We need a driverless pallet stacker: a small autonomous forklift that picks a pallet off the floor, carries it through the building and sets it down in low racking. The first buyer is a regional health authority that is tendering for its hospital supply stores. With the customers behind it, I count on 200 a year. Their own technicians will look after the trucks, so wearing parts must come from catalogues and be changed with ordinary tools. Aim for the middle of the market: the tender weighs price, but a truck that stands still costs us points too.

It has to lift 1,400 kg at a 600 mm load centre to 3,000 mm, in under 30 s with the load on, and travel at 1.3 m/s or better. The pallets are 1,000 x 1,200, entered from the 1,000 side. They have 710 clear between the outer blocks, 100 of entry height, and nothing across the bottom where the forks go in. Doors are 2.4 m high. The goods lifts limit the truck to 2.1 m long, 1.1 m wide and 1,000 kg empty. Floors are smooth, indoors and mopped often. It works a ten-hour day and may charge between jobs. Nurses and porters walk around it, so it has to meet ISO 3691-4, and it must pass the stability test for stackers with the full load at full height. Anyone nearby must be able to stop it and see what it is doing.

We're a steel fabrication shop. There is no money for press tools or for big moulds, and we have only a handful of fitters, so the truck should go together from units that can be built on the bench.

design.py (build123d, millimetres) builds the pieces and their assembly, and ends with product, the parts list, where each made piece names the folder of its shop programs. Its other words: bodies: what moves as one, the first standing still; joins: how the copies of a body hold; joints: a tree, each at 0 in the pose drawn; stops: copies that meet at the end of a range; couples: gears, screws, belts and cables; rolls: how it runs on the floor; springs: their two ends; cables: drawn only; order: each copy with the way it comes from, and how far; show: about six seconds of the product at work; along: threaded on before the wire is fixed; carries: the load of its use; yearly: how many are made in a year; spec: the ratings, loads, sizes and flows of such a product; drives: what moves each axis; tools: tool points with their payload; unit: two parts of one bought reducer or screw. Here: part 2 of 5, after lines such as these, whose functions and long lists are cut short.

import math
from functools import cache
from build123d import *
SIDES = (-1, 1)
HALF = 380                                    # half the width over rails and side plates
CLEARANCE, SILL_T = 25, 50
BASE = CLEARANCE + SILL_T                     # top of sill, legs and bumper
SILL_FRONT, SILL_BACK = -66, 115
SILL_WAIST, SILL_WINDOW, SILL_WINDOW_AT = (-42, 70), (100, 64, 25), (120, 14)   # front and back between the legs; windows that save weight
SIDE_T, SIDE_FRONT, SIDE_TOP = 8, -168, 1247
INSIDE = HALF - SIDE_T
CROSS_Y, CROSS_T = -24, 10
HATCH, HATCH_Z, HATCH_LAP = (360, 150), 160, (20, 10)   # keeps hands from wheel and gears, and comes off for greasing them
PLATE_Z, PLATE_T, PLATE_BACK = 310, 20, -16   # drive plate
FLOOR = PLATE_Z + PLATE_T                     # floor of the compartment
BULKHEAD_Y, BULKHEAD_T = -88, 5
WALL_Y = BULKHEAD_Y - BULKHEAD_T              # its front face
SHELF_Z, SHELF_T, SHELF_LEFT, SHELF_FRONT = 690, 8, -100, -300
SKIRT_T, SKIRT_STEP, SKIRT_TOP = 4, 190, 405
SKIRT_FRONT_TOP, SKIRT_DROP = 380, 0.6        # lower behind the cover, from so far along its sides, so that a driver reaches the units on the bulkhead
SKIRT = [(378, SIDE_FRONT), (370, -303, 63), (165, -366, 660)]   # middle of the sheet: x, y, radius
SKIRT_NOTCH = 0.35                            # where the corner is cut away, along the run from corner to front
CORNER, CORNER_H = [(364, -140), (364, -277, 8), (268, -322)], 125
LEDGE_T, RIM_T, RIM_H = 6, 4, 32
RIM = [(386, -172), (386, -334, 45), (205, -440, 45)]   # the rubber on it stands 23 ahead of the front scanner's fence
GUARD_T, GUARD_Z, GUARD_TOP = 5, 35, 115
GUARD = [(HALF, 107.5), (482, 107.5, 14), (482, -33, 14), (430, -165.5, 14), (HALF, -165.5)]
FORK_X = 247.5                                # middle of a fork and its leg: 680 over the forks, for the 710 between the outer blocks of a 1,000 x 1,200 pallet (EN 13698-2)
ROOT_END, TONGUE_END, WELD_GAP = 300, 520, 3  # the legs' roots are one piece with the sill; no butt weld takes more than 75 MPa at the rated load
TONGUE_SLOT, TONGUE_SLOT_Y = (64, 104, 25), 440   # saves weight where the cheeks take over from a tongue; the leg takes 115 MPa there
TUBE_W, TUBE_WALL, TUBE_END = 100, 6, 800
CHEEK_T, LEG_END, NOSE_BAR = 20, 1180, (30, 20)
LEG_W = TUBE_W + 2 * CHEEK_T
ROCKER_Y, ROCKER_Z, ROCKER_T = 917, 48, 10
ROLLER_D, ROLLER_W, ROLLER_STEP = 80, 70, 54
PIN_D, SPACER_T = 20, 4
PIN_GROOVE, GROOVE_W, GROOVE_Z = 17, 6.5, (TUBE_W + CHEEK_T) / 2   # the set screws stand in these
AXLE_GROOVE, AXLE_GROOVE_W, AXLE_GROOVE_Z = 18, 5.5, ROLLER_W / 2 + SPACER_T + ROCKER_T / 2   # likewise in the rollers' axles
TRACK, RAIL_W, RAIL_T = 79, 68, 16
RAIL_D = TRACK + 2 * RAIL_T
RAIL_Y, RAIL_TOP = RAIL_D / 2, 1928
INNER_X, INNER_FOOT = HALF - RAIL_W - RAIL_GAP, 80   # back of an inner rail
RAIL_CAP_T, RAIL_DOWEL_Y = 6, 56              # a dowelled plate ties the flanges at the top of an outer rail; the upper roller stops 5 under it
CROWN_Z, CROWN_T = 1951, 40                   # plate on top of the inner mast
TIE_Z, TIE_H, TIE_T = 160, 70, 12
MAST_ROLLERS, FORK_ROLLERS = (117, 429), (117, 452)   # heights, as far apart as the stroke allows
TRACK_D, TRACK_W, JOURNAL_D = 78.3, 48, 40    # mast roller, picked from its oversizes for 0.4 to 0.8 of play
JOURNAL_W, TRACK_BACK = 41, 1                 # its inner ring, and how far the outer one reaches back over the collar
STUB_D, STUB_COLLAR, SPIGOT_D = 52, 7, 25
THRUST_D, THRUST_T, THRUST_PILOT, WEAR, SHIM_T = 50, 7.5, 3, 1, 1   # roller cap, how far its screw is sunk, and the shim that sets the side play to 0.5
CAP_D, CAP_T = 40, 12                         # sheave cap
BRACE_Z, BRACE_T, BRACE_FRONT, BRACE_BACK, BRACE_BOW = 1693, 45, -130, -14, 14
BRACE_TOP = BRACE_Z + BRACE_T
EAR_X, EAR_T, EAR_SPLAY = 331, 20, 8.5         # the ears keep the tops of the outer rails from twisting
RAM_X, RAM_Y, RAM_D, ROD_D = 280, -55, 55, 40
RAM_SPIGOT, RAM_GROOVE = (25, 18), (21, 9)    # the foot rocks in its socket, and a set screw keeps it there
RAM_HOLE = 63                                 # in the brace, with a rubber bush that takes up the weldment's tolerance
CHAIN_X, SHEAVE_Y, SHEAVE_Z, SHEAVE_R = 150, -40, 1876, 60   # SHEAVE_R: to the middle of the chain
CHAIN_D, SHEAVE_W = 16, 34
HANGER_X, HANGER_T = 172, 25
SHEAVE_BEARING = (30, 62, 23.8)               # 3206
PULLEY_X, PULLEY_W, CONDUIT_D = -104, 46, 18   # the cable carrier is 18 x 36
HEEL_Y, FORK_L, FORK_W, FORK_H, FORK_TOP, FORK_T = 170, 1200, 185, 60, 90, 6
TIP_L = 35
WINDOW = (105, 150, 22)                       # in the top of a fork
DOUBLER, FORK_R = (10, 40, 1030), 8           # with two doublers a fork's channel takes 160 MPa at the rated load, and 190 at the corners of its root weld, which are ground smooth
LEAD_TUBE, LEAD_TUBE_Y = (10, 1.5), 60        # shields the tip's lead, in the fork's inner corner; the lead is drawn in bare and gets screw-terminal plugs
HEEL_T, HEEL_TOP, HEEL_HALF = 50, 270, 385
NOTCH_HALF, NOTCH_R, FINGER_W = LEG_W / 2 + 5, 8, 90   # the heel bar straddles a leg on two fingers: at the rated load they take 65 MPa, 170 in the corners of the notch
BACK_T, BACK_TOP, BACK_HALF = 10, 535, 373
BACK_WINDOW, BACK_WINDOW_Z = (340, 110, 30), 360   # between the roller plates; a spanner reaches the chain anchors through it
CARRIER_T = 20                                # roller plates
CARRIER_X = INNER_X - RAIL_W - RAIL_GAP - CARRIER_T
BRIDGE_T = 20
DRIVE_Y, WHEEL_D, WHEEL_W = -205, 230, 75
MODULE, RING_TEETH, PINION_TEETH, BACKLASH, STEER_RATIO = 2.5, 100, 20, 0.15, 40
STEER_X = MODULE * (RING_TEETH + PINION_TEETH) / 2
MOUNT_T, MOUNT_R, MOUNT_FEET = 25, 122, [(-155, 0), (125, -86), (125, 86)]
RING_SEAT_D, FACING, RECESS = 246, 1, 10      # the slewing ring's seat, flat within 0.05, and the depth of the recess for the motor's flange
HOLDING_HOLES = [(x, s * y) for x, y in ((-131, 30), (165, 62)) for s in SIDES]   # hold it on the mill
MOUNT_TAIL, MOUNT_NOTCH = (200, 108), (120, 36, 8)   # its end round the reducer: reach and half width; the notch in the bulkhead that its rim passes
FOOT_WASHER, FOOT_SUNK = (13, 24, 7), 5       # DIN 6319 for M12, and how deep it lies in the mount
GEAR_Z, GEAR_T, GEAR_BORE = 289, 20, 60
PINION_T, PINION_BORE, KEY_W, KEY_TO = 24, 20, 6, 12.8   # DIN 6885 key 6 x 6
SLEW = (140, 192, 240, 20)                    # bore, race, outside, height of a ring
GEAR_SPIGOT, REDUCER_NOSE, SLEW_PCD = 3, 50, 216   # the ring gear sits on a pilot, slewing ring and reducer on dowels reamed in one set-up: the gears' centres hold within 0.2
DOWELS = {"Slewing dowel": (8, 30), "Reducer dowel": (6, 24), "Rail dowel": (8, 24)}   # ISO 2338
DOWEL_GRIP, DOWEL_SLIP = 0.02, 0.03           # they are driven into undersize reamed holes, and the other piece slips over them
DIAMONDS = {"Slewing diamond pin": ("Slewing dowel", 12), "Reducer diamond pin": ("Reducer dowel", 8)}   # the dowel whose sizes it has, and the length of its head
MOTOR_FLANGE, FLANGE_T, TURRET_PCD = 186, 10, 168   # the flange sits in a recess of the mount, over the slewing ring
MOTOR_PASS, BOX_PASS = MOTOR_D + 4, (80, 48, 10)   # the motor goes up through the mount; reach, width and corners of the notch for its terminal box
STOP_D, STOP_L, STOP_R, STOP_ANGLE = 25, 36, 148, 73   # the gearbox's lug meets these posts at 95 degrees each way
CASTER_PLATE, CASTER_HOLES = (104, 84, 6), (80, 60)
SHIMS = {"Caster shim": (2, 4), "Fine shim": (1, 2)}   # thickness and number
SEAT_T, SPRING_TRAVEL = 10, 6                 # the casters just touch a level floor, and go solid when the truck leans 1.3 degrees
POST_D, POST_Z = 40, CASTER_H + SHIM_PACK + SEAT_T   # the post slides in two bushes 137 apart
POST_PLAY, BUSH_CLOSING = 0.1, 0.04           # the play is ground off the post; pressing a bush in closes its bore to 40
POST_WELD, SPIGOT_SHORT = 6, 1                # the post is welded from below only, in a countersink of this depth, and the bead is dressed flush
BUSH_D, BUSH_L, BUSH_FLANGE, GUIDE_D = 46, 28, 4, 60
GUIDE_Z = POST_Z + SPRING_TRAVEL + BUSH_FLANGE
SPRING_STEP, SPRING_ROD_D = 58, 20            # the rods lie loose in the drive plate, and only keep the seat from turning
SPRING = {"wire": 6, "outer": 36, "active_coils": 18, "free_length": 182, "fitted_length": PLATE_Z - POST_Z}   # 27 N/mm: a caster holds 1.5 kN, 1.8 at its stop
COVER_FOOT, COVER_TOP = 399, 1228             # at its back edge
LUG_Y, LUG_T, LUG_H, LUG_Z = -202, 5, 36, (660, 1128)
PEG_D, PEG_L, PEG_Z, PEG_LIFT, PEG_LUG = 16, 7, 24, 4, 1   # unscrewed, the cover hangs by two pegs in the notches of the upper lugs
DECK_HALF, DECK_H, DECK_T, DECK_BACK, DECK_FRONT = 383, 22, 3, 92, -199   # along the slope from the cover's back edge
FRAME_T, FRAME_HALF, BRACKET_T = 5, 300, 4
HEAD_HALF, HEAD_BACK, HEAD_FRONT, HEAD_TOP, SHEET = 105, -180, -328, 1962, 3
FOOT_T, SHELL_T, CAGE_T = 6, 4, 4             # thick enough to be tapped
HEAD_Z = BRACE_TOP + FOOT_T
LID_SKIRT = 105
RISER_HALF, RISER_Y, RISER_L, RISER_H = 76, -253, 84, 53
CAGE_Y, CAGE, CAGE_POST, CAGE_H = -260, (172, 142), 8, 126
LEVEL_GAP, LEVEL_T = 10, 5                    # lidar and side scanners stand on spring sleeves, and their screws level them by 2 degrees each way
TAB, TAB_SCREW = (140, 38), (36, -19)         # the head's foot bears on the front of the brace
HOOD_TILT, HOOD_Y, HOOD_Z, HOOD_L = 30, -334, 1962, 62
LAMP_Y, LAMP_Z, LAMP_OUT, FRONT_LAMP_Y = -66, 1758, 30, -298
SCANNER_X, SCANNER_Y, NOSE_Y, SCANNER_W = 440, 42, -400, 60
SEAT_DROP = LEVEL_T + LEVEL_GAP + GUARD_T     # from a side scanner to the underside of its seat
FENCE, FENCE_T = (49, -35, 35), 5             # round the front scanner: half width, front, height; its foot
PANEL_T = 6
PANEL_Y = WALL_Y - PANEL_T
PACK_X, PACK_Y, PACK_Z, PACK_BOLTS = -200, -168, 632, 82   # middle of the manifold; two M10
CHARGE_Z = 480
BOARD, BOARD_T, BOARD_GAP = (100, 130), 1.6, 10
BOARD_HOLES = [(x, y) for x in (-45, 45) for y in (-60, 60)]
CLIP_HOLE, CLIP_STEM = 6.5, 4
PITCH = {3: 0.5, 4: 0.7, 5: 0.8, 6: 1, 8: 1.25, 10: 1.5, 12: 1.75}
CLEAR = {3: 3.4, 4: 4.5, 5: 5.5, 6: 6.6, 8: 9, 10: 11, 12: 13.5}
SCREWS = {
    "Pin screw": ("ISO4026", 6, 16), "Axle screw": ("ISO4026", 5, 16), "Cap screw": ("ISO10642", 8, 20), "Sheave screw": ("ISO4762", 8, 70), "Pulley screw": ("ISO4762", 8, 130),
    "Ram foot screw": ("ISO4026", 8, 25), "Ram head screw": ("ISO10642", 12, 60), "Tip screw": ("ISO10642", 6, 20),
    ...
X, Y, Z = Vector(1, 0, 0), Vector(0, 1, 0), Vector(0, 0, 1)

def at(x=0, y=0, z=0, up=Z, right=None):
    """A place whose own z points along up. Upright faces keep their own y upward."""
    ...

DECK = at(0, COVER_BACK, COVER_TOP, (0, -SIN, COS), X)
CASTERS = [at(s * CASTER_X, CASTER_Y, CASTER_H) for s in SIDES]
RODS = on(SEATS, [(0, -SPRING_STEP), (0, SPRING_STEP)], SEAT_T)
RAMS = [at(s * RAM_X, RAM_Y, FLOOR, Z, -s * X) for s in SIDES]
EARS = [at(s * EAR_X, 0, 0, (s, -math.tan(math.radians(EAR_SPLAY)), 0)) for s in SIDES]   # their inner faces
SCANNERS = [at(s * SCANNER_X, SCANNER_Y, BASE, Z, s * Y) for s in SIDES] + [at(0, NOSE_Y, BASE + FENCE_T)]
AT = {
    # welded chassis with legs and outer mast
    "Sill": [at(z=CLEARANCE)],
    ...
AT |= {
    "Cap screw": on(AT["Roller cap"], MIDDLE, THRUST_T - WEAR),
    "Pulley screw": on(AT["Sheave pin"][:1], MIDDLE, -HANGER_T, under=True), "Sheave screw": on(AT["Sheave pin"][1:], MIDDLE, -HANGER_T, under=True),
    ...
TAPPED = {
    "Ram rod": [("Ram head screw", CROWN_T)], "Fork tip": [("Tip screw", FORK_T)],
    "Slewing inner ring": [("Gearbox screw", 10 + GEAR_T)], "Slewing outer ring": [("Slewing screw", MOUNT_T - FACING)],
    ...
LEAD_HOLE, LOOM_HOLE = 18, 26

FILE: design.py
BULKHEAD_PASSES, ELBOW_PASS = [(330, 990, LOOM_HOLE), (225, 1195, LOOM_HOLE)], (PACK_X, PACK_Z, 30)
FLOOR_SLOT, FLOOR_LEADS = (340, -200, 20, 110), (-158, -170, -182, -200, -230)
STOP_PASSES = [(s * 345, 1230, LEAD_HOLE) for s in SIDES]   # in the bulkhead, over the panel: to the stop buttons on the rails
BRACE_PASS, LIDAR_PASS, SCREEN_PASS = (226, -92, LOOM_HOLE), (-30, -198, LEAD_HOLE), (85, -106, LEAD_HOLE)
EAR_PASSES = [(-108, 1864, LEAD_HOLE), (-22, 1752, LEAD_HOLE)]
BACK_PASSES = [(-27, 1812, 30), (27, 1812, 30), (78, 1850, LOOM_HOLE)]
SCANNER_PASS, HATCH_PASS, EDGE_LEAD = (0, 12, LEAD_HOLE), (-70, -40, LEAD_HOLE), -215
CAMERA_PASS, RADIO_PASS = (70, 1922), (-262, 1816)
GROMMETS = {   # push-in rubber bushes: hole, length, and for each copy its plate and its place
    "Wall grommet": (LOOM_HOLE, BULKHEAD_T, [("Bulkhead-1", at(x, BULKHEAD_Y, z, Y)) for x, z, _ in BULKHEAD_PASSES]),
    "Panel grommet": (LOOM_HOLE, PANEL_T, [("Panel-1", at(BULKHEAD_PASSES[1][0], PANEL_Y, BULKHEAD_PASSES[1][1], -Y))]),
    "Loom grommet": (LOOM_HOLE, 6, [("Brace-1", at(*BRACE_PASS[:2], BRACE_TOP)), ("Head back-1", at(BACK_PASSES[2][0], HEAD_BACK, BACK_PASSES[2][1], Y))]),
    "Screen grommet": (SCREEN_PASS[2], FRAME_T + DECK_T + BRACKET_T, [("Deck frame-1", DECK * at(*SCREEN_PASS[:2], DECK_H - DECK_T - FRAME_T, -Z))]),
    "Lead grommet": (LEAD_HOLE, 5, [
        *[(f"Scanner seat-{k + 1}", SCANNERS[k] * at(*SCANNER_PASS[:2], -SEAT_DROP, -Z)) for k in range(2)],
        ("Bumper ledge-1", SCANNERS[2] * at(*SCANNER_PASS[:2], -FENCE_T - LEDGE_T, -Z)),
        *[("Bulkhead-1", at(x, BULKHEAD_Y, z, Y)) for x, z, _ in STOP_PASSES]]),
    "Shell grommet": (LEAD_HOLE, SHELL_T, [("Head shell-1", at(CAMERA_PASS[0], HEAD_FRONT, CAMERA_PASS[1], -Y)), ("Head shell-1", at(HEAD_HALF - SHELL_T, *RADIO_PASS, -X))]),
    "Sheet grommet": (LEAD_HOLE, SHEET, [("Head lid-1", at(*LIDAR_PASS[:2], HEAD_TOP)), ("Hatch-1", AT["Hatch"][0] * at(*HATCH_PASS[:2], SHEET))]),
    "Ear grommet": (LEAD_HOLE, EAR_T, [(f"Ear-{k + 1}", EARS[k] * at(s * y, z, EAR_T)) for k, s in enumerate(SIDES) for y, z, _ in EAR_PASSES]),
    "Back grommet": (BACK_PASSES[0][2], SHEET, [("Head back-1", at(x, HEAD_BACK, z, Y)) for x, z, _ in BACK_PASSES[:2]]),
}
AT |= {name: [place for _, place in copies] for name, (_, _, copies) in GROMMETS.items()} | {"Cable gland": [at(*FLOOR_SLOT[:2], FLOOR)]}

# ---------------------------------------------------------------- features that many pieces share
CUT = Mode.SUBTRACT
LOW = (Align.CENTER, Align.CENTER, Align.MIN)


def mirrored(half):
    """A right half, from the back to the front, and its mirror image."""
    return half + [(-p[0], *p[1:]) for p in reversed(half) if p[0]]


def corner_edges(points, closed, shift=0):
    """Lines through points (x, y) or (x, y, radius), rounded at those with a radius, and shifted to the left."""
    spots, path = [Vector(p[0], p[1]) for p in points], []
    for k, p in enumerate(spots):
        first, last = k == 0 and not closed, k == len(spots) - 1 and not closed
        a = (spots[k + 1] - p if first else p - spots[k - 1]).normalized()
        b = a if last else (spots[(k + 1) % len(spots)] - p).normalized()
        p = p + (Z.cross(a) + Z.cross(b)) * (shift / (1 + a.dot(b)))
        if len(points[k]) == 2:
            path.append([p])
            continue
        turn = math.atan2(a.cross(b).Z, a.dot(b))
        radius = points[k][2] - math.copysign(1, turn) * shift
        run = radius * math.tan(abs(turn) / 2)
        path.append([p - a * run, p + (b - a).normalized() * (radius / math.cos(turn / 2) - radius), p + b * run])
    edges = []
    for here, there in zip(path, path[1:] + [path[0] if closed else None]):
        if len(here) == 3:
            edges.append(Edge.make_three_point_arc(*here))
        if there and (there[0] - here[-1]).length > 1e-6:
            edges.append(Edge.make_line(here[-1], there[0]))
    return edges


def upward(edges):
    face = Face(Wire(edges))
    return face if face.normal_at().Z > 0 else -face


def outline(points):
    return upward(corner_edges(points, True))


def strip(points, thickness):
    """The section of a bent sheet whose middle runs through points."""
    left, right = (corner_edges(points, False, s * thickness / 2) for s in SIDES)
    return upward(left + right + [Edge.make_line(left[0] @ 0, right[0] @ 0), Edge.make_line(left[-1] @ 1, right[-1] @ 1)])


def section(profile):
    """The half section (radius, z) of a round piece, to revolve about Z."""
    return Plane.XZ * outline(profile)


def ring(bore, outside, z0, z1):
    return section([(bore / 2, z0), (outside / 2, z0), (outside / 2, z1), (bore / 2, z1)])


def pad(width, height, z0, z1, radius=0, spot=(0, 0)):
    """A block between z0 and z1 with rounded upright edges."""
    face = outline([(spot[0] + x * width / 2, spot[1] + y * height / 2, *[radius] * bool(radius)) for x, y in ((-1, -1), (1, -1), (1, 1), (-1, 1))])
    return Solid.extrude(face.moved(Pos(0, 0, z0)), Z * (z1 - z0))


def rod(diameter, start, end):
    way = Vector(end) - Vector(start)
    return Solid.make_cylinder(diameter / 2, way.length, Plane(start, z_dir=way))


def pins(diameter, spots, z0, z1):
    return [rod(diameter, (x, y, z0), (x, y, z1)) for x, y in spots]


def seen_from(piece, screws):
    """The places of all these screws, in the coordinates of the first copy of piece."""
    return [AT[piece][0].inverse() * p for p in AT[screws]]


def screw_holes(piece, *kinds, tapped=False, past=25):
    """Through holes for these screws: clear (countersunk where the head is) or tapped."""
    holes = []
    for screws in kinds:
        standard, d, length = SCREWS[screws]
        r = (d if tapped else CLEAR[d]) / 2
        mouth = [(1.12 * d, 0), (r, r - 1.12 * d)] if standard == "ISO10642" and not tapped else [(r, 2)]
        hole = Solid.revolve(section([(0, mouth[0][1]), *mouth, (r, -length - past), (0, -length - past)]), 360, Axis.Z)
        holes += [hole.moved(p) for p in seen_from(piece, screws)]
    return holes


def blind_hole(d, depth):
    """A thread of that depth under z = 0, in a hole drilled three pitches deeper."""
    core, floor = round(d - PITCH[d] + 0.01, 1) / 2, -depth - 3 * PITCH[d]
    return Solid.revolve(section([(0, 0), (d / 2, 0), (d / 2, -depth), (core, -depth), (core, floor), (0, floor - core * math.tan(math.radians(31)))]), 360, Axis.Z)


def blind_holes(piece, *kinds):
    return [blind_hole(SCREWS[s][1], SCREWS[s][2] + 2).moved(p) for s in kinds for p in seen_from(piece, s)]


def threads(piece):
    """The tapped holes of a bought unit, in its own coordinates."""
    found = []
    for screws, grip in TAPPED[piece]:
        _, d, length = SCREWS[screws]
        mine = [p for k, p in enumerate(seen_from(piece, screws)) if k < len(AT[screws]) // len(AT[piece])]
        found += [thread(d, (p * Pos(0, 0, -grip)).position, (p * Pos(0, 0, -length - 2)).position) for p in mine]
    return found


def thread(d, start, end, male=False, pitch=None):
    return {"male": male, "d": d, "pitch": pitch or PITCH[d], "from": tuple(start), "to": tuple(end)}


def tapped_holes(piece):
    return [rod(t["d"], t["from"], t["to"]) for t in threads(piece)]


def passes(holes, z0, z1, origin=(0, 0)):
    return [rod(d, (x - origin[0], y - origin[1], z0), (x - origin[0], y - origin[1], z1)) for x, y, d in holes]


def dowel_places(piece, dowels):
    """The places of these dowels and of their diamond pin, in the piece's own coordinates."""
    return seen_from(piece, dowels) + [p for pin, (mate, _) in DIAMONDS.items() if mate == dowels for p in seen_from(piece, pin)]


def dowel_holes(piece, dowels):
    """Holes that slip over these dowels."""
    d, length = DOWELS[dowels]
    return [rod(d + DOWEL_SLIP, (0, 0, -1.5), (0, 0, length + 1.5)).moved(p) for p in dowel_places(piece, dowels)]


def dowel_seats(piece, dowels):
    """Blind holes that grip these dowels: reamed past their ends, and drilled a little deeper."""
    d, length = DOWELS[dowels]
    r, core = (d - DOWEL_GRIP) / 2, (d - 0.3) / 2
    seat = Solid.revolve(section([(0, length), (r, length), (r, -2), (core, -2), (core, -2.5), (0, -2.5 - core * math.tan(math.radians(31)))]), 360, Axis.Z)
    return [seat.moved(p) for p in seen_from(piece, dowels)]


def clip_holes(piece, clips, depth):
    return [rod(CLIP_HOLE, (0, 0, 1), (0, 0, -depth - 1)).moved(p) for p in seen_from(piece, clips)]


def gear_outline(teeth):
    """Involute teeth at 20 degrees, the first on +x."""
    pitch = MODULE * teeth / 2
    base, root, tip = pitch * math.cos(math.radians(20)), pitch - 1.25 * MODULE, pitch + MODULE
    involute = lambda r: math.tan(a := math.acos(min(base / r, 1))) - a
    half = lambda r: (math.pi * MODULE / 2 - BACKLASH) / (2 * pitch) + involute(pitch) - involute(r)
    polar = lambda r, a: Vector(r * math.cos(a), r * math.sin(a))
    low, edges = max(base, root), []
    for k in range(teeth):
        a, step = 2 * math.pi * k / teeth, 2 * math.pi / teeth
        for s in SIDES:
            edges.append(Edge.make_three_point_arc(*(polar(r, a + s * half(r)) for r in (low, (low + tip) / 2, tip))))
            if low > root:
                edges.append(Edge.make_line(polar(root, a + s * half(low)), polar(low, a + s * half(low))))
        edges.append(Edge.make_three_point_arc(*(polar(tip, a + s * half(tip)) for s in (-1, 0, 1))))
        edges.append(Edge.make_three_point_arc(polar(root, a + half(low)), polar(root, a + step / 2), polar(root, a + step - half(low))))
    return upward(edges)


def channel(half, depth, thickness, radius, y0, y1):
    """A sheet bent to an upturned U along y, its top at z = 0; half is its outer half width."""
    x, z, r = half - thickness / 2, -thickness / 2, radius + thickness / 2
    return Solid.extrude(Plane.XZ.offset(-y0) * strip([(-x, -depth), (-x, z, r), (x, z, r), (x, -depth)], thickness), Y * (y1 - y0))


def angle_sheet(reach, drop, half):
    """A shelf of sheet: its top at z = 0 reaches out along -y from a leg that hangs on the wall y = 0."""
    return Solid.extrude(Plane.YZ.offset(-half) * strip([(-SHEET / 2, -drop), (-SHEET / 2, -SHEET / 2, 1.5 * SHEET), (-reach, -SHEET / 2)], SHEET), X * 2 * half)


# ---------------------------------------------------------------- chassis, legs and outer mast
@cache
def make_sill():
    """With the root of each leg, and a tongue along which the leg's cheeks are lapped."""
    root = lambda s: [(FORK_X + s * LEG_W / 2, ROOT_END), (FORK_X + s * TUBE_W / 2, ROOT_END, WELD_GAP), (FORK_X + s * TUBE_W / 2, TONGUE_END)]
    half = [(FORK_X - LEG_W / 2, SILL_WAIST[1], 30), *root(-1), *root(1)[::-1], (FORK_X + LEG_W / 2, SILL_BACK, 8), (HALF, SILL_BACK), (HALF, SILL_FRONT),
            (HALF - 30, SILL_FRONT, 10), (HALF - 60, SILL_WAIST[0], 30)]
    with BuildPart() as sill:
        extrude(outline(mirrored(half)), SILL_T)
        add([pad(*SILL_WINDOW[:2], 0, SILL_T, SILL_WINDOW[2], (s * SILL_WINDOW_AT[0], SILL_WINDOW_AT[1])) for s in SIDES], mode=CUT)
        add([pad(*TONGUE_SLOT[:2], 0, SILL_T, TONGUE_SLOT[2], (s * FORK_X, TONGUE_SLOT_Y)) for s in SIDES], mode=CUT)
        add(blind_holes("Sill", "Wire encoder screw"), mode=CUT)
    return sill.part


@cache
def make_leg_tube():
    with BuildPart() as tube:
        with BuildSketch():
            RectangleRounded(TUBE_W, SILL_T, 1.5 * TUBE_WALL)
            RectangleRounded(TUBE_W - 2 * TUBE_WALL, SILL_T - 2 * TUBE_WALL, 0.5 * TUBE_WALL, mode=CUT)
        extrude(amount=TUBE_END - TONGUE_END)
    return tube.part


@cache
def make_leg_cheek():
    start = ROOT_END + WELD_GAP
    length, pin = LEG_END - start, (ROCKER_Y - start, ROCKER_Z - CLEARANCE)
    with BuildPart() as cheek:
        extrude(outline([(0, 0), (length - 120, 0), (length, 20, 6), (length, SILL_T, 6), (0, SILL_T)]), CHEEK_T)
        with Locations(pin):
            Hole(PIN_D / 2)
        add(rod(6, (pin[0], SILL_T, CHEEK_T / 2), (*pin, CHEEK_T / 2)), mode=CUT)   # M6 for the set screw
    return cheek.part


@cache
def make_leg_nose():
    with BuildPart() as nose:
        Box(*NOSE_BAR, TUBE_W, align=LOW)
    return nose.part


def rail_section():
    half = RAIL_D / 2
    return outline(mirrored([(half - RAIL_T, RAIL_T), (half - RAIL_T, RAIL_W), (half, RAIL_W), (half, 0)]))


@cache
def make_outer_rail():
    holes = screw_holes("Outer rail", "Strip screw", "Rail stop screw", tapped=True, past=10) + screw_holes("Outer rail", "Roof screw", tapped=True, past=10)[1:2]
    with BuildPart() as rail:
        extrude(rail_section(), RAIL_TOP - BASE)
        add(holes + [h.mirror(Plane.YZ) for h in holes[-1:]], mode=CUT)   # drilled to serve on either side
        add(blind_holes("Outer rail", "Rail cap screw") + dowel_seats("Outer rail", "Rail dowel"), mode=CUT)
    return rail.part


@cache
def make_rail_cap():
    with BuildPart() as cap:
        add(pad(RAIL_D, RAIL_W, 0, RAIL_CAP_T, 2, (0, RAIL_W / 2)))
        add(screw_holes("Rail cap", "Rail cap screw") + dowel_holes("Rail cap", "Rail dowel"), mode=CUT)
    return cap.part


def side_outline():
    top = SIDE_TOP - BASE
    return outline([(0, 0), (0, top, 20), (-112, top, 100), (SIDE_FRONT, COVER_TOP - BASE), (SIDE_FRONT, 0)])


@cache
def make_left_side_plate():
    with BuildPart() as plate:
        extrude(side_outline(), SIDE_T)
        add(screw_holes("Left side plate", "Roof screw", "Socket screw", tapped=True), mode=CUT)
    return plate.part


@cache
def make_right_side_plate():
    with BuildPart() as plate:
        extrude(side_outline(), SIDE_T)
        add(screw_holes("Right side plate", "Roof screw", "Charge screw", tapped=True), mode=CUT)
        with Locations((-45, CHARGE_Z - BASE)):
            Hole(11)   # plug of the charging block
    return plate.part


@cache
def make_cross_plate():
    height = PLATE_Z - BASE
    with BuildPart() as plate:
        with BuildSketch():
            Rectangle(2 * INSIDE, height, align=(Align.CENTER, Align.MIN))
            with Locations((0, HATCH_Z - BASE)):
                RectangleRounded(HATCH[0] - 2 * HATCH_LAP[0], HATCH[1] - 2 * HATCH_LAP[1], 30, mode=CUT)
        extrude(amount=CROSS_T)
        add(screw_holes("Cross plate", "Hatch screw", tapped=True) + clip_holes("Cross plate", "Lead clip", CROSS_T), mode=CUT)
    return plate.part


@cache
def make_hatch():
    with BuildPart() as hatch:
        add(pad(*HATCH, 0, SHEET, 8))
        add(passes([HATCH_PASS], 0, SHEET) + screw_holes("Hatch", "Hatch screw"), mode=CUT)
    return hatch.part


@cache
def make_drive_plate():
    front = corner_edges(mirrored(SKIRT), False, -SKIRT_T / 2 - 0.2)
    a, b = front[0] @ 0, front[-1] @ 1
    back = corner_edges([(b.X, b.Y), (-INSIDE, b.Y), (-INSIDE, PLATE_BACK), (INSIDE, PLATE_BACK), (INSIDE, a.Y), (a.X, a.Y)], False)
    with BuildPart() as plate:
        with BuildSketch():
            add(upward(front + back))
            with Locations((0, DRIVE_Y)):
                Circle(MODULE * (RING_TEETH / 2 + 2), mode=CUT)   # clears the ring gear, and the pinion beside it
                RectangleRounded(STEER_X + 32, 64, 28, align=(Align.MIN, Align.CENTER), mode=CUT)
            with Locations(FLOOR_SLOT[:2]):
                SlotOverall(FLOOR_SLOT[3], FLOOR_SLOT[2], rotation=90, mode=CUT)
        extrude(amount=PLATE_T)
        for places, diameter in ((CASTERS, GUIDE_D + 0.4), (RODS, SPRING_ROD_D + 1), (RAMS, RAM_SPIGOT[0] + 0.5)):
            with Locations(*[(p.position.X, p.position.Y) for p in places]):
                Hole(diameter / 2)
        add([rod(8, (s * RAM_X, PLATE_BACK, PLATE_T / 2), (s * RAM_X, RAM_Y, PLATE_T / 2)) for s in SIDES], mode=CUT)   # M8 for the rams' set screws
        add(screw_holes("Drive plate", "Mount screw", "Tee screw", tapped=True), mode=CUT)
    return plate.part


@cache
def make_steering_stop():
    with BuildPart() as stop:
        Cylinder(STOP_D / 2, STOP_L, align=LOW)
    return stop.part


@cache
def make_bulkhead():
    fan, speaker = AT["Fan"][0].position, AT["Speaker"][0].position
    with BuildPart() as wall:
        with BuildSketch():
            Rectangle(2 * INSIDE, SIDE_TOP - FLOOR, align=(Align.CENTER, Align.MIN))
            RectangleRounded(MOUNT_NOTCH[0], 2 * MOUNT_NOTCH[1], MOUNT_NOTCH[2], mode=CUT)
            with Locations((fan.X, fan.Z - FLOOR)), GridLocations(0, 12, 1, 5):   # the fan blows out here
                SlotOverall(56, 6, mode=CUT)
            with Locations((speaker.X, speaker.Z - FLOOR)), GridLocations(0, 12, 1, 8):   # the speaker is heard through these
                SlotOverall(48, 6, mode=CUT)
            with Locations((-200, 130)), GridLocations(110, 14, 2, 7):   # and draws in here
                SlotOverall(80, 6, mode=CUT)
        extrude(amount=BULKHEAD_T)
        add(passes([*BULKHEAD_PASSES, *STOP_PASSES, ELBOW_PASS], 0, BULKHEAD_T, (0, FLOOR)) + screw_holes("Bulkhead", "Pack screw", "Frame screw") + clip_holes("Bulkhead", "Loom clip", BULKHEAD_T), mode=CUT)
        add(screw_holes("Bulkhead", "Panel screw", "Wall unit screw", "Fan screw", "Duct screw", tapped=True), mode=CUT)
    return wall.part


@cache
def make_shelf():
    front = SHELF_FRONT - WALL_Y
    with BuildPart() as shelf:
        extrude(outline([(SHELF_LEFT, 0), (SHELF_LEFT, front, 15), (335, front, 15), (INSIDE, front + 50, 15), (INSIDE, 0)]), SHELF_T)
        add(screw_holes("Shelf", "Battery screw", "Clamp screw", tapped=True, past=5), mode=CUT)
    return shelf.part


@cache
def make_shelf_gusset():
    with BuildPart() as gusset:
        extrude(outline([(0, 0), (0, 140), (-25, 140, 8), (-195, 20, 8), (-195, 0)]), BULKHEAD_T)
        add(screw_holes("Shelf gusset", "Clamp screw", tapped=True, past=1), mode=CUT)
    return gusset.part


@cache
def make_skirt():
    corner, front = Vector(SKIRT[1][:2]), Vector(SKIRT[2][:2])
    end, across = corner + (front - corner) * SKIRT_NOTCH, Z.cross(front - corner).normalized() * 30
    notch = [tuple(end + across)[:2], tuple(end - across)[:2], (300, -150), (400, -150), (400, (end + across).Y)]
    side = corner - Vector(SKIRT[0])
    step, out = Vector(SKIRT[0]) + side * SKIRT_DROP, Z.cross(side).normalized() * 20
    with BuildPart() as skirt:
        extrude(strip(mirrored(SKIRT), SKIRT_T), SKIRT_TOP - BASE)
        extrude(outline(mirrored([tuple(step - out)[:2], tuple(step + out)[:2], (400, -400)])).moved(Pos(0, 0, SKIRT_FRONT_TOP - BASE)), SKIRT_TOP, mode=CUT)
        for s in SIDES:   # the side scanners look forward through here
            extrude(outline([(s * x, y) for x, y in notch]), SKIRT_STEP - BASE, mode=CUT)
        add(screw_holes("Skirt", "Nose roof screw", tapped=True), mode=CUT)
    return skirt.part


@cache
def make_skirt_corner():
    with BuildPart() as corner:
        extrude(strip(CORNER, SKIRT_T), CORNER_H)
    return corner.part


@cache
def make_bumper_ledge():
    back = CORNER[0][1]
    outer = [(HALF, back), (HALF, RIM[0][1]), *RIM]
    inner = [(354, back), (354, -274, 20), (165, -352, 60)]
    with BuildPart() as ledge:
        extrude(outline(mirrored(outer) + mirrored(inner)[::-1]), LEDGE_T)
        add(passes([SCANNER_PASS], 0, LEDGE_T, (0, -NOSE_Y)) + screw_holes("Bumper ledge", "Fence screw", tapped=True), mode=CUT)
    return ledge.part


@cache
def make_bumper_rim():
    with BuildPart() as rim:
        extrude(strip(mirrored(RIM), RIM_T), RIM_H)
        add(rod(9, (RIM[0][0] - RIM_T, EDGE_LEAD, RIM_H / 2), (RIM[0][0] + RIM_T, EDGE_LEAD, RIM_H / 2)), mode=CUT)
        add(clip_holes("Bumper rim", "Lead clip", RIM_T), mode=CUT)
    return rim.part


@cache
def make_scanner_seat():
    with BuildPart() as seat:
        Box(GUARD[1][0] - GUARD_T / 2 - HALF, 96, GUARD_T, align=(Align.MIN, Align.CENTER, Align.MIN))
        with Locations((SCANNER_X - SCANNER_PASS[1] - HALF, 0)):
            Hole(SCANNER_PASS[2] / 2)
        add(screw_holes("Scanner seat", "Level screw", tapped=True), mode=CUT)
    return seat.part


@cache
def make_right_guard():
    with BuildPart() as guard:
        extrude(strip(GUARD, GUARD_T), GUARD_TOP - GUARD_Z)
        with BuildSketch(Plane.YZ.offset(GUARD[1][0])) as window:   # over the scanner's status lamps
            with Locations((SCANNER_Y, 60)):
                RectangleRounded(64, 20, 4)
        extrude(amount=GUARD_T, both=True, mode=CUT)
        add(screw_holes("Right guard", "Guard screw", tapped=True), mode=CUT)
    return guard.part


@cache
def make_left_guard():
    with BuildPart() as guard:
        add(make_right_guard())
        mirror(about=Plane.YZ, mode=Mode.REPLACE)
    return guard.part


@cache
def make_guard_top():
    with BuildPart() as top:
        extrude(outline(GUARD), GUARD_T)
        add(pad(82, 98, 0, GUARD_T, 6, (SCANNER_X - 9, SCANNER_Y)), mode=CUT)   # the scanner's plate passes, and a driver reaches its screws
    return top.part


@cache
def make_cover_lug():
    half = SIDE_FRONT - LUG_Y - 0.25
    with BuildPart() as lug:
        extrude(outline(mirrored([(0, PEG_Z - PEG_D / 2 + 3.5), (half, 7), (half, -LUG_H / 2)])), LUG_T)
        Hole(2.5)   # M5
        with Locations((0, PEG_Z + 0.2)):
            Hole(PEG_D / 2 + 0.2)
    return lug.part


@cache
def make_ear():
    with BuildPart() as ear:
        extrude(outline([(0, -3), (0, RAIL_TOP - BRACE_Z), (-190, 240, 28), (-158, 140, 60), (-138, 80, 60), (-136, -3, 8)]), EAR_T)
        with Locations((-144, 206)):
            Hole(14)   # lifting eye
        add(passes(EAR_PASSES, 0, EAR_T, (0, BRACE_Z)) + screw_holes("Ear", "Bracket screw", tapped=True), mode=CUT)
    return ear.part


@cache
def make_brace():
    ends = [(EAR_X + y * math.tan(math.radians(EAR_SPLAY)), y) for y in (BRACE_BACK, BRACE_FRONT)]
    with BuildPart() as brace:
        extrude(outline(mirrored([(70, -78, 30), (95, -50, 30), (215, -50, 30), (240, BRACE_BACK, 30), *ends, (130, BRACE_FRONT - BRACE_BOW, 1500)])), BRACE_T)
        with Locations(*[(s * RAM_X, RAM_Y) for s in SIDES]):
            Hole(RAM_HOLE / 2)
        with Locations(*[(s * CHAIN_X, SHEAVE_Y - SHEAVE_R) for s in SIDES]):
            Hole(CLEAR[12] / 2)
        add(passes([BRACE_PASS], 0, BRACE_T) + blind_holes("Brace", "Head screw", "Tab screw", "Conduit screw", "Mast switch screw"), mode=CUT)
    return brace.part


# ---------------------------------------------------------------- rockers and caster mounts
ROLLER_AXLE_L = ROLLER_W + 2 * (SPACER_T + ROCKER_T)
ROCKER_PIN_L = LEG_W
GUIDE_L, POST_L, SPRING_ROD_L, SPRING_ROD_THREAD = FLOOR - GUIDE_Z, FLOOR + BUSH_FLANGE + 2 - POST_Z, FLOOR - POST_Z, 20


def pin_profile(diameter, length, lead=1):
    r, z = diameter / 2, length / 2
    return [(0, -z), (r - lead, -z), (r, lead - z), (r, z - lead), (r - lead, z), (0, z)]


ROLLER_AXLE = pin_profile(PIN_D - 0.014, ROLLER_AXLE_L, 0.5)   # g6: it slides by hand through the plates and the standing inner rings of the bearings 6204
ROCKER_PIN = pin_profile(PIN_D - 0.06, ROCKER_PIN_L)
ROLLER_SPACER = [(PIN_D / 2 + 0.15, 0), (13.5, 0), (13.5, SPACER_T), (PIN_D / 2 + 0.15, SPACER_T)]
POST_R, POST_FOOT = (POST_D - POST_PLAY) / 2, SPIGOT_SHORT - SEAT_T
GUIDE_POST = [(0, POST_FOOT), (11.9, POST_FOOT), (12.4, POST_FOOT + 0.5), (12.4, 0), (POST_R, 0), (POST_R, POST_L - 1), (POST_R - 1, POST_L), (0, POST_L)]
BUSH_BORE, BUSH_R = (POST_D + BUSH_CLOSING) / 2, BUSH_D / 2 + 0.025
GUIDE_BUSH = [(BUSH_BORE, 1 - BUSH_FLANGE), (BUSH_BORE + 1, -BUSH_FLANGE), (28, -BUSH_FLANGE), (28, 0), (BUSH_R, 0), (BUSH_R, BUSH_L - 1), (BUSH_R - 0.5, BUSH_L),
              (BUSH_BORE + 0.5, BUSH_L), (BUSH_BORE, BUSH_L - 0.5)]
GUIDE_BORE, GUIDE_SEAT_L = BUSH_D - 2, BUSH_L + 2   # the two seats are bored in line within 0.03, after the tube is welded into the drive plate
GUIDE_SEAT = [(BUSH_D / 2 + 0.5, 0), (BUSH_D / 2, 0.5), (BUSH_D / 2, GUIDE_SEAT_L), (GUIDE_BORE / 2, GUIDE_SEAT_L)]

@cache
def make_rocker_plate():
    end = ROLLER_STEP + 22
    with BuildPart() as plate:
        extrude(outline([(-end, -22, 20), (end, -22, 20), (end, 28, 16), (-end, 28, 16)]), ROCKER_T)
        with GridLocations(2 * ROLLER_STEP, 0, 2, 1):
            Hole(PIN_D / 2)
        add([rod(5, (s * ROLLER_STEP, 28, ROCKER_T / 2), (s * ROLLER_STEP, 0, ROCKER_T / 2)) for s in SIDES], mode=CUT)   # M5 for the axles' set screws
        with Locations((0, ROCKER_Z - ROLLER_D / 2)):
            Hole(PIN_D / 2)
    return plate.part


@cache
def make_roller_axle():
    with BuildPart() as axle:
        revolve(section(ROLLER_AXLE))
        for s in SIDES:
            revolve(ring(AXLE_GROOVE, PIN_D, s * AXLE_GROOVE_Z - AXLE_GROOVE_W / 2, s * AXLE_GROOVE_Z + AXLE_GROOVE_W / 2), mode=CUT)
    return axle.part


@cache
def make_rocker_pin():
    with BuildPart() as pin:
        revolve(section(ROCKER_PIN))
        for s in SIDES:
            revolve(ring(PIN_GROOVE, PIN_D, s * GROOVE_Z - GROOVE_W / 2, s * GROOVE_Z + GROOVE_W / 2), mode=CUT)
    return pin.part


@cache
def make_roller_spacer():
    with BuildPart() as spacer:
        revolve(section(ROLLER_SPACER))
    return spacer.part


@cache
def make_caster_seat():
    with BuildPart() as seat:
        add(pad(112, 2 * SPRING_STEP + 44, 0, SEAT_T, 15))
        with Locations(at(up=-Z)):
            CounterSinkHole(SPIGOT_D / 2, SPIGOT_D / 2 + POST_WELD, counter_sink_angle=90)
        add(screw_holes("Caster seat", "Post screw") + screw_holes("Caster seat", "Caster screw", tapped=True), mode=CUT)
    return seat.part


@cache
def make_shim(name):
    """With the caster's screws slackened, it is drawn out along its two slots."""
    with BuildPart() as shim:
        with BuildSketch():
            RectangleRounded(*CASTER_PLATE[:2], 6)
            with Locations(*[(s * CASTER_HOLES[0] / 2, CASTER_HOLES[1] / 2) for s in SIDES]):
                SlotCenterToCenter(2 * CASTER_HOLES[1], CLEAR[8], rotation=90, mode=CUT)
        extrude(amount=SHIMS[name][0])
    return shim.part


@cache
def make_guide_post():
    with BuildPart() as post:
        revolve(section(GUIDE_POST))
    return post.part


@cache
def make_guide_tube():
    with BuildPart() as tube:
        revolve(section([(GUIDE_D / 2, 0), *GUIDE_SEAT, *[(r, GUIDE_L - z) for r, z in reversed(GUIDE_SEAT)], (GUIDE_D / 2, GUIDE_L)]))
    return tube.part


@cache
def make_spring_rod():
    with BuildPart() as spring_rod:
        Cylinder(SPRING_ROD_D / 2, SPRING_ROD_L, align=LOW)
        with Locations(at(up=-Z), at(z=SPRING_ROD_L)):
            add(blind_hole(10, SPRING_ROD_THREAD), mode=CUT)
    return spring_rod.part


@cache
def make_guide_bush():
    with BuildPart() as bush:
        revolve(section(GUIDE_BUSH))
    return bush.part


@cache
def make_caster_spring():
    with BuildPart() as spring:
        revolve(ring(SPRING["outer"] - 2 * SPRING["wire"], SPRING["outer"], 0, SPRING["fitted_length"]))
    return spring.part


# ---------------------------------------------------------------- steering gears
GEAR_PILOT = SLEW[0] - 0.04   # g6, in the slewing ring's bore
MOUNT_DOWELS = ("Slewing dowel", "Reducer dowel")


@cache
def mount_outline():
    reach, half = MOUNT_TAIL
    with BuildSketch() as sketch:
        Circle(MOUNT_R)
        add(outline([(0, -half), (STEER_X, -half, 22), (reach, -50, 15), (reach, 50, 15), (STEER_X, half, 22), (0, half), (-75, 90), (MOUNT_FEET[0][0] - 38, 0, 24), (-75, -90)]))
        Circle(MOTOR_PASS / 2, mode=CUT)
        RectangleRounded(*BOX_PASS, align=(Align.MIN, Align.CENTER), mode=CUT)
        with Locations((STEER_X, 0)):
            Circle(REDUCER_NOSE / 2 + 0.5, mode=CUT)
    return sketch.sketch


@cache
def make_drive_mount():
    with BuildPart() as mount:
        extrude(mount_outline(), MOUNT_T)
        Cylinder(MOTOR_FLANGE / 2, RECESS, align=LOW, mode=CUT)
        Cylinder(RING_SEAT_D / 2, FACING, align=LOW, mode=CUT)
        Cone(MOTOR_FLANGE / 2 + FACING + 0.5, MOTOR_FLANGE / 2, FACING + 0.5, align=LOW, mode=CUT)   # lead-in
        add(pins(FOOT_WASHER[1] + 1, MOUNT_FEET, 0, FOOT_SUNK) + pins(CLEAR[8], HOLDING_HOLES, 0, MOUNT_T), mode=CUT)
        for name in MOUNT_DOWELS:
            with Locations(*dowel_places("Drive mount", name)):
                Hole((DOWELS[name][0] - DOWEL_GRIP) / 2)
        add(screw_holes("Drive mount", "Mount screw", "Slewing screw", "Motor screw") + screw_holes("Drive mount", "Reducer screw", tapped=True), mode=CUT)
    return mount.part


@cache
def make_ring_gear():
    top = GEAR_T + GEAR_SPIGOT
    with BuildPart() as gear:
        extrude(gear_outline(RING_TEETH), GEAR_T)
        revolve(section([(0, GEAR_T), (GEAR_PILOT / 2, GEAR_T), (GEAR_PILOT / 2, top - 0.5), (GEAR_PILOT / 2 - 0.5, top), (0, top)]))
        Hole(GEAR_BORE / 2)   # centres the gearbox
        add(screw_holes("Ring gear", "Gearbox screw"), mode=CUT)
    return gear.part


@cache
def make_pinion():
    with BuildPart() as pinion:
        extrude(gear_outline(PINION_TEETH), PINION_T)
        Hole(PINION_BORE / 2)
        Box(KEY_TO, KEY_W, PINION_T, align=(Align.MIN, Align.CENTER, Align.MIN), mode=CUT)
    return pinion.part


# ---------------------------------------------------------------- inner mast and sheaves
STUB_END, STUB_THREAD = STUB_COLLAR + JOURNAL_W - THRUST_PILOT - 0.5, 20
PIN_COLLAR = HANGER_X - CHAIN_X - SHEAVE_BEARING[2] / 2
PIN_END = PIN_COLLAR + SHEAVE_BEARING[2] - 0.2
AXLE_COLLAR = CHAIN_X + PULLEY_X - PULLEY_W / 2 - 0.5 - SHEAVE_BEARING[2] / 2
AXLE_END = AXLE_COLLAR + PULLEY_W + 1


def stub_profile(spigot, outside, collar, journal, end, bore=0):
    r, j = SPIGOT_D / 2 - 0.1, (journal - 0.016) / 2   # g6: the inner ring stands still, and is clamped
    return [(bore / 2, -spigot), (r - 1, -spigot), (r, 1 - spigot), (r, 0), (outside / 2, 0), (outside / 2, collar), (j, collar), (j, end - 1), (j - 1, end), (bore / 2, end)]


def cap_face(diameter, top, sunk=0):
    """From a cap's rim over its face and down its countersink for an M8."""
    mouth, bore = 1.12 * 8 + sunk, CLEAR[8] / 2
    return [(diameter / 2, 0), (diameter / 2, top - 1.5), (diameter / 2 - 1.5, top), (mouth, top), (bore, top - mouth + bore)]


def groove_profile(bore, width, tread, rim, flange):
    """A flanged wheel: from its bore at -z round the outside to its bore at +z."""
    z = width / 2
    return [(bore[0], -z), (rim, -z), (rim, flange - z), (tread, flange - z), (tread, z - flange), (rim, z - flange), (rim, z), (bore[1], z)]


STUB_AXLE = stub_profile(RAIL_T, STUB_D, STUB_COLLAR, JOURNAL_D, STUB_END)
SHEAVE_PIN = stub_profile(HANGER_T, CAP_D, PIN_COLLAR, SHEAVE_BEARING[0], PIN_END, CLEAR[8])   # its screw goes in from outside the hanger
PILOT_R = JOURNAL_D / 2 - 0.1
ROLLER_CAP = cap_face(THRUST_D, THRUST_T, WEAR) + [(CLEAR[8] / 2, -THRUST_PILOT), (PILOT_R - 0.5, -THRUST_PILOT), (PILOT_R, 0.5 - THRUST_PILOT), (PILOT_R, 0)]
SHEAVE_CAP = [(CAP_D / 2, 0), (CAP_D / 2, CAP_T - 1.5), (CAP_D / 2 - 1.5, CAP_T), (4, CAP_T), (4, 0)]   # tapped M8
PULLEY_AXLE = [(CLEAR[8] / 2, 0), (CAP_D / 2, 0), (CAP_D / 2, AXLE_COLLAR), (12.4, AXLE_COLLAR), (12.4, AXLE_END - 1), (11.4, AXLE_END), (CLEAR[8] / 2, AXLE_END)]
SEAT_R, SEAT_Z = (SHEAVE_BEARING[1] - 0.012) / 2, SHEAVE_BEARING[2] / 2   # M7, between a shoulder and a circlip: the outer ring turns under the load
CLIP_R, CLIP_W = 32.5, 2.15   # DIN 472 groove for a 62 bore
SHEAVE = groove_profile((27.5, SEAT_R), SHEAVE_W, SHEAVE_R - CHAIN_D / 2, 62, 5) + [(SEAT_R, SEAT_Z + CLIP_W), (CLIP_R, SEAT_Z + CLIP_W), (CLIP_R, SEAT_Z), (SEAT_R, SEAT_Z), (SEAT_R, -SEAT_Z), (27.5, -SEAT_Z)]
CABLE_PULLEY = groove_profile((12.5, 12.5), PULLEY_W, SHEAVE_R - CONDUIT_D / 2, 66, 4)


@cache
def make_inner_rail():
    with BuildPart() as rail:
        extrude(rail_section(), CROWN_Z - INNER_FOOT)
        add([rod(SPIGOT_D, (0, 0, z - INNER_FOOT), (0, RAIL_T, z - INNER_FOOT)) for z in MAST_ROLLERS], mode=CUT)
    return rail.part


@cache
def make_crown_plate():
    half = [(205, 72, 25), (228, 114, 12), (330, 114, 8), (330, -78, 20), (256, -78, 25), (228, -54, 20), (204, -90, 20), (135, -90, 20), (105, -30, 25)]
    with BuildPart() as plate:
        extrude(outline(mirrored(half)), CROWN_T)
        add(screw_holes("Crown plate", "Ram head screw"), mode=CUT)
    return plate.part


@cache
def make_mast_tie():
    with BuildPart() as tie:
        add(pad(2 * INNER_X - 20, TIE_H, 0, TIE_T, 5, (0, TIE_H / 2)))
    return tie.part


@cache
def make_sheave_hanger():
    top = CROWN_Z - SHEAVE_Z
    with BuildPart() as hanger:
        extrude(outline([(-42, top), (-42, -48, 30), (42, -48, 30), (42, top)]), HANGER_T)
        Hole(SPIGOT_D / 2)
    return hanger.part


@cache
def make_stub_axle():
    with BuildPart() as stub:
        revolve(section(STUB_AXLE))
        with Locations((0, 0, STUB_END)):
            add(blind_hole(8, STUB_THREAD), mode=CUT)
    return stub.part


@cache
def make_sheave_pin():
    with BuildPart() as pin:
        revolve(section(SHEAVE_PIN))
    return pin.part


@cache
def make_roller_cap():
    """Clamps a mast roller's inner ring, and takes the side thrust against the rail's web."""
    with BuildPart() as cap:
        revolve(section(ROLLER_CAP))
    return cap.part


@cache
def make_sheave_cap():
    with BuildPart() as cap:
        revolve(section(SHEAVE_CAP))
    return cap.part


@cache
def make_sheave():
    with BuildPart() as sheave:
        revolve(section(SHEAVE))
    return sheave.part


@cache
def make_pulley_axle():
    with BuildPart() as axle:
        revolve(section(PULLEY_AXLE))
    return axle.part


@cache
def make_cable_pulley():
    with BuildPart() as pulley:
        revolve(section(CABLE_PULLEY))
    return pulley.part


# ---------------------------------------------------------------- carriage and forks
@cache
def make_heel_bar():
    foot, notch, outer, inner = FORK_TOP - FORK_H, FORK_TOP - FORK_T, FORK_X + NOTCH_HALF, FORK_X - NOTCH_HALF
    half = [(HEEL_HALF, HEEL_TOP), (HEEL_HALF, foot, 10), (outer, foot), (outer, notch, NOTCH_R), (inner, notch, NOTCH_R), (inner, foot),
            (inner - FINGER_W, foot, 10), (inner - FINGER_W, 200, 40)]
    with BuildPart() as bar:
        extrude(outline(mirrored(half)), HEEL_T)
        with Locations(*[(p.position.X, p.position.Z) for p in AT["Pallet switch"]]):
            Hole(LEAD_HOLE / 2)   # the switch's lead
        add(blind_holes("Heel bar", "Pallet switch screw"), mode=CUT)
    return bar.part


@cache
def make_back_plate():
    top = BACK_TOP - HEEL_TOP
    with BuildPart() as plate:
        extrude(outline(mirrored([(40, top - 70, 15), (70, top, 15), (BACK_HALF - 45, top, 40), (BACK_HALF, top - 50, 60), (BACK_HALF, 0)])), BACK_T)
        add(pad(*BACK_WINDOW[:2], 0, BACK_T, BACK_WINDOW[2], (0, BACK_WINDOW_Z - HEEL_TOP)), mode=CUT)
    return plate.part


@cache
def make_roller_plate():
    heel, back, foot, top = HEEL_Y - HEEL_T, HEEL_Y - BACK_T, FORK_ROLLERS[0] - 32, FORK_ROLLERS[1] + 36
    with BuildPart() as plate:
        extrude(outline([(15, foot, 20), (heel, foot), (heel, HEEL_TOP), (back, HEEL_TOP), (back, top), (15, top, 20)]), CARRIER_T)
        with Locations(*[(RAIL_Y, z) for z in FORK_ROLLERS]):
            Hole(SPIGOT_D / 2)
    return plate.part


@cache
def make_chain_bridge():
    heel = HEEL_Y - HEEL_T
    with BuildPart() as bridge:
        extrude(outline(mirrored([(CARRIER_X, heel), (CARRIER_X, 20), (CARRIER_X - 36, 2, 20)])), BRIDGE_T)
        add([pad(54, 36, 0, BRIDGE_T, 12, (s * 166, 88)) for s in SIDES], mode=CUT)   # the fork leads go down here
        with Locations(*[(s * CHAIN_X, SHEAVE_Y + SHEAVE_R) for s in SIDES]):
            Hole(CLEAR[12] / 2)
        with Locations(*seen_from("Chain bridge", "Wire end")):
            Hole(2.5)   # M5
        add(screw_holes("Chain bridge", "Fork splitter screw", "Conduit screw", tapped=True), mode=CUT)
    return bridge.part


@cache
def make_fork():
    with BuildPart() as fork:
        add(channel(FORK_W / 2, FORK_H, FORK_T, FORK_R, 0, FORK_L - TIP_L))
        add(pad(*WINDOW[:2], -FORK_T, 0, WINDOW[2], (0, ROCKER_Y - HEEL_Y)), mode=CUT)
        add(screw_holes("Fork", "Tip screw"), mode=CUT)
    return fork.part


@cache
def make_fork_doubler():
    with BuildPart() as doubler:
        Box(*DOUBLER, align=LOW)
    return doubler.part


@cache
def make_lead_tube():
    with BuildPart() as tube:
        Cylinder(LEAD_TUBE[0] / 2, DOUBLER[2] - LEAD_TUBE_Y, align=LOW)
        Hole(LEAD_TUBE[0] / 2 - LEAD_TUBE[1])
    return tube.part


# ---------------------------------------------------------------- sensor head
SHELL_H = HEAD_TOP - HEAD_Z - 2 * SHEET - 0.5


@cache
def make_head_foot():
    with BuildPart() as foot:
        extrude(outline(mirrored([(72, -83, 8), (72, -150, 12), (HEAD_HALF, -165, 8), (HEAD_HALF, HEAD_FRONT - 6, 6)])), FOOT_T)
        add(screw_holes("Head foot", "Head screw", "Lamp screw"), mode=CUT)
        add(screw_holes("Head foot", "Head splitter screw", tapped=True), mode=CUT)
    return foot.part


@cache
def make_head_tab():
    with BuildPart() as tab:
        extrude(outline(mirrored([(TAB[0] / 2, 0), (TAB[0] / 2, -TAB[1], 8)])), FOOT_T)
        add(screw_holes("Head tab", "Tab screw"), mode=CUT)
    return tab.part


@cache
def make_head_shell():
    x, y = HEAD_HALF - SHELL_T / 2, HEAD_FRONT + SHELL_T / 2
    with BuildPart() as shell:
        extrude(strip(mirrored([(x, HEAD_BACK), (x, y, 1.5 * SHELL_T)]), SHELL_T), SHELL_H)
        with BuildSketch(Plane.XZ.offset(-y)):
            RectangleRounded(90, 220, 10)   # the front lamp looks out here
            with Locations((CAMERA_PASS[0], CAMERA_PASS[1] - HEAD_Z)):
                Circle(LEAD_HOLE / 2)
        extrude(amount=SHELL_T, both=True, mode=CUT)
        add(rod(LEAD_HOLE, *[(x + s * SHELL_T, RADIO_PASS[0], RADIO_PASS[1] - HEAD_Z) for s in SIDES]), mode=CUT)
        add(screw_holes("Head shell", "Lid screw", "Hood screw", "Radio screw", tapped=True), mode=CUT)
    return shell.part


@cache
def make_head_back():
    with BuildPart() as back:
        Box(2 * (HEAD_HALF - SHELL_T), SHELL_H, SHEET, align=(Align.CENTER, Align.MIN, Align.MIN))
        add(passes(BACK_PASSES, 0, SHEET, (0, HEAD_Z)), mode=CUT)
    return back.part


@cache
def make_head_lid():
    with BuildPart() as lid:
        add(channel(HEAD_HALF + SHEET, LID_SKIRT, SHEET, SHEET, HEAD_FRONT - HEAD_BACK, 0))
        add(passes([LIDAR_PASS], -SHEET, 0, (0, HEAD_BACK)) + screw_holes("Head lid", "Lid screw", "Hood screw", "Switch screw"), mode=CUT)
    return lid.part


@cache
def make_riser():
    with BuildPart() as riser:
        add(channel(RISER_HALF, RISER_H, SHEET, SHEET, -RISER_L / 2, RISER_L / 2))
        add(screw_holes("Riser", "Level screw"), mode=CUT)
    return riser.part


@cache
def make_cage_floor():
    with BuildPart() as floor:
        add(pad(*CAGE, 0, CAGE_T, 4))
        add(screw_holes("Cage floor", "Level screw", tapped=True), mode=CUT)
    return floor.part


@cache
def make_cage_post():
    with BuildPart() as post:
        Cylinder(CAGE_POST / 2, CAGE_H, align=LOW)
        with Locations((0, 0, CAGE_H)):
            add(blind_hole(4, 10), mode=CUT)
    return post.part


@cache
def make_cage_roof():
    with BuildPart() as roof:
        add(pad(*CAGE, 0, SHEET, 4))
        add(screw_holes("Cage roof", "Cage screw"), mode=CUT)
    return roof.part


@cache
def make_level_plate():
    with BuildPart() as plate:
        add(pad(124, 96, 0, LEVEL_T, 8))
        add(screw_holes("Level plate", "Lidar screw", "Level screw"), mode=CUT)
    return plate.part


@cache
def make_camera_hood():
    half = HEAD_HALF + 2 * SHEET
    cheek = [(-HOOD_L, 1), (0, 1), (0, -14), (26, -30, 6), (26, -50, 6), (2, -94, 8), (-22, -94, 8), (-HOOD_L, -35, 8)]
    with BuildPart() as hood:
        add(channel(half, 100, SHEET, SHEET, -HOOD_L - 5, 30))
        extrude(Plane.YZ * outline(cheek), half + 1, both=True, mode=Mode.INTERSECT)
        extrude(Plane.YZ * outline([(-55, -14, 4), (-55, -33, 4), (-36, -60, 4), (-20, -60, 4), (-20, -14, 4)]), half + 1, both=True, mode=CUT)   # the cheeks are open loops
        add(screw_holes("Camera hood", "Hood screw", "Camera screw"), mode=CUT)
    return hood.part


# ---------------------------------------------------------------- brackets for lamps and scanners
@cache
def make_lamp_bracket():
    with BuildPart() as bracket:
        with Locations((0, LAMP_OUT)):
            add(angle_sheet(LAMP_OUT + 14, 38, 22))
        add(screw_holes("Lamp bracket", "Lamp screw", "Bracket screw", past=0), mode=CUT)
    return bracket.part


@cache
def make_scanner_plate():
    with BuildPart() as plate:
        add(pad(94, 78, 0, LEVEL_T, 6, (0, 9)))
        add(passes([SCANNER_PASS], 0, LEVEL_T) + screw_holes("Scanner plate", "Scanner screw", "Level screw"), mode=CUT)
    return plate.part


@cache
def make_scanner_roof():
    with BuildPart() as roof:
        add(angle_sheet(100, 42, 63))
        fillet(roof.edges().filter_by(Axis.Z).group_by(Axis.Y)[0], 18)
        add(screw_holes("Scanner roof", "Roof screw"), mode=CUT)
    return roof.part


@cache
def make_nose_roof():
    with BuildPart() as roof:
        add(angle_sheet(62, 36, 48))
        fillet(roof.edges().filter_by(Axis.Z).group_by(Axis.Y)[0], 12)
        add(screw_holes("Nose roof", "Nose roof screw"), mode=CUT)
    return roof.part


@cache
def make_fence_foot():
    with BuildPart() as foot:
        extrude(outline(mirrored([(84, 30, 5), (84, -22, 5), (56, -22, 3), (56, -37, 5)])), FENCE_T)
        add(passes([SCANNER_PASS], 0, FENCE_T) + screw_holes("Fence foot", "Fence screw", "Scanner screw"), mode=CUT)
    return foot.part


@cache
def make_fence():
    with BuildPart() as fence:
        extrude(strip(mirrored([(FENCE[0], 28), (*FENCE[:2], 1.5 * SHEET)]), SHEET), FENCE[2])
    return fence.part


# ---------------------------------------------------------------- electrical panel and I/O board
@cache
def make_panel():
    with BuildPart() as panel:
        extrude(outline([(362, 110, 6), (-362, 110, 6), (-362, -260, 6), (-118, -260, 6), (-118, -100, 10), (362, -100, 6)]), PANEL_T)
        add(passes(BULKHEAD_PASSES[1:], 0, PANEL_T, (0, AT["Panel"][0].position.Z)) + screw_holes("Panel", "Panel screw"), mode=CUT)
        add(screw_holes("Panel", "Panel unit screw", "Hat rail screw", tapped=True), mode=CUT)
        with Locations(*seen_from("Panel", "Standoff")):
            Hole(1.5)   # M3
    return panel.part


@cache
def make_io_board():
    with BuildPart() as board:
        Box(*BOARD, BOARD_T, align=LOW)
        with Locations(*BOARD_HOLES):
            Hole(1.6)
    return board.part
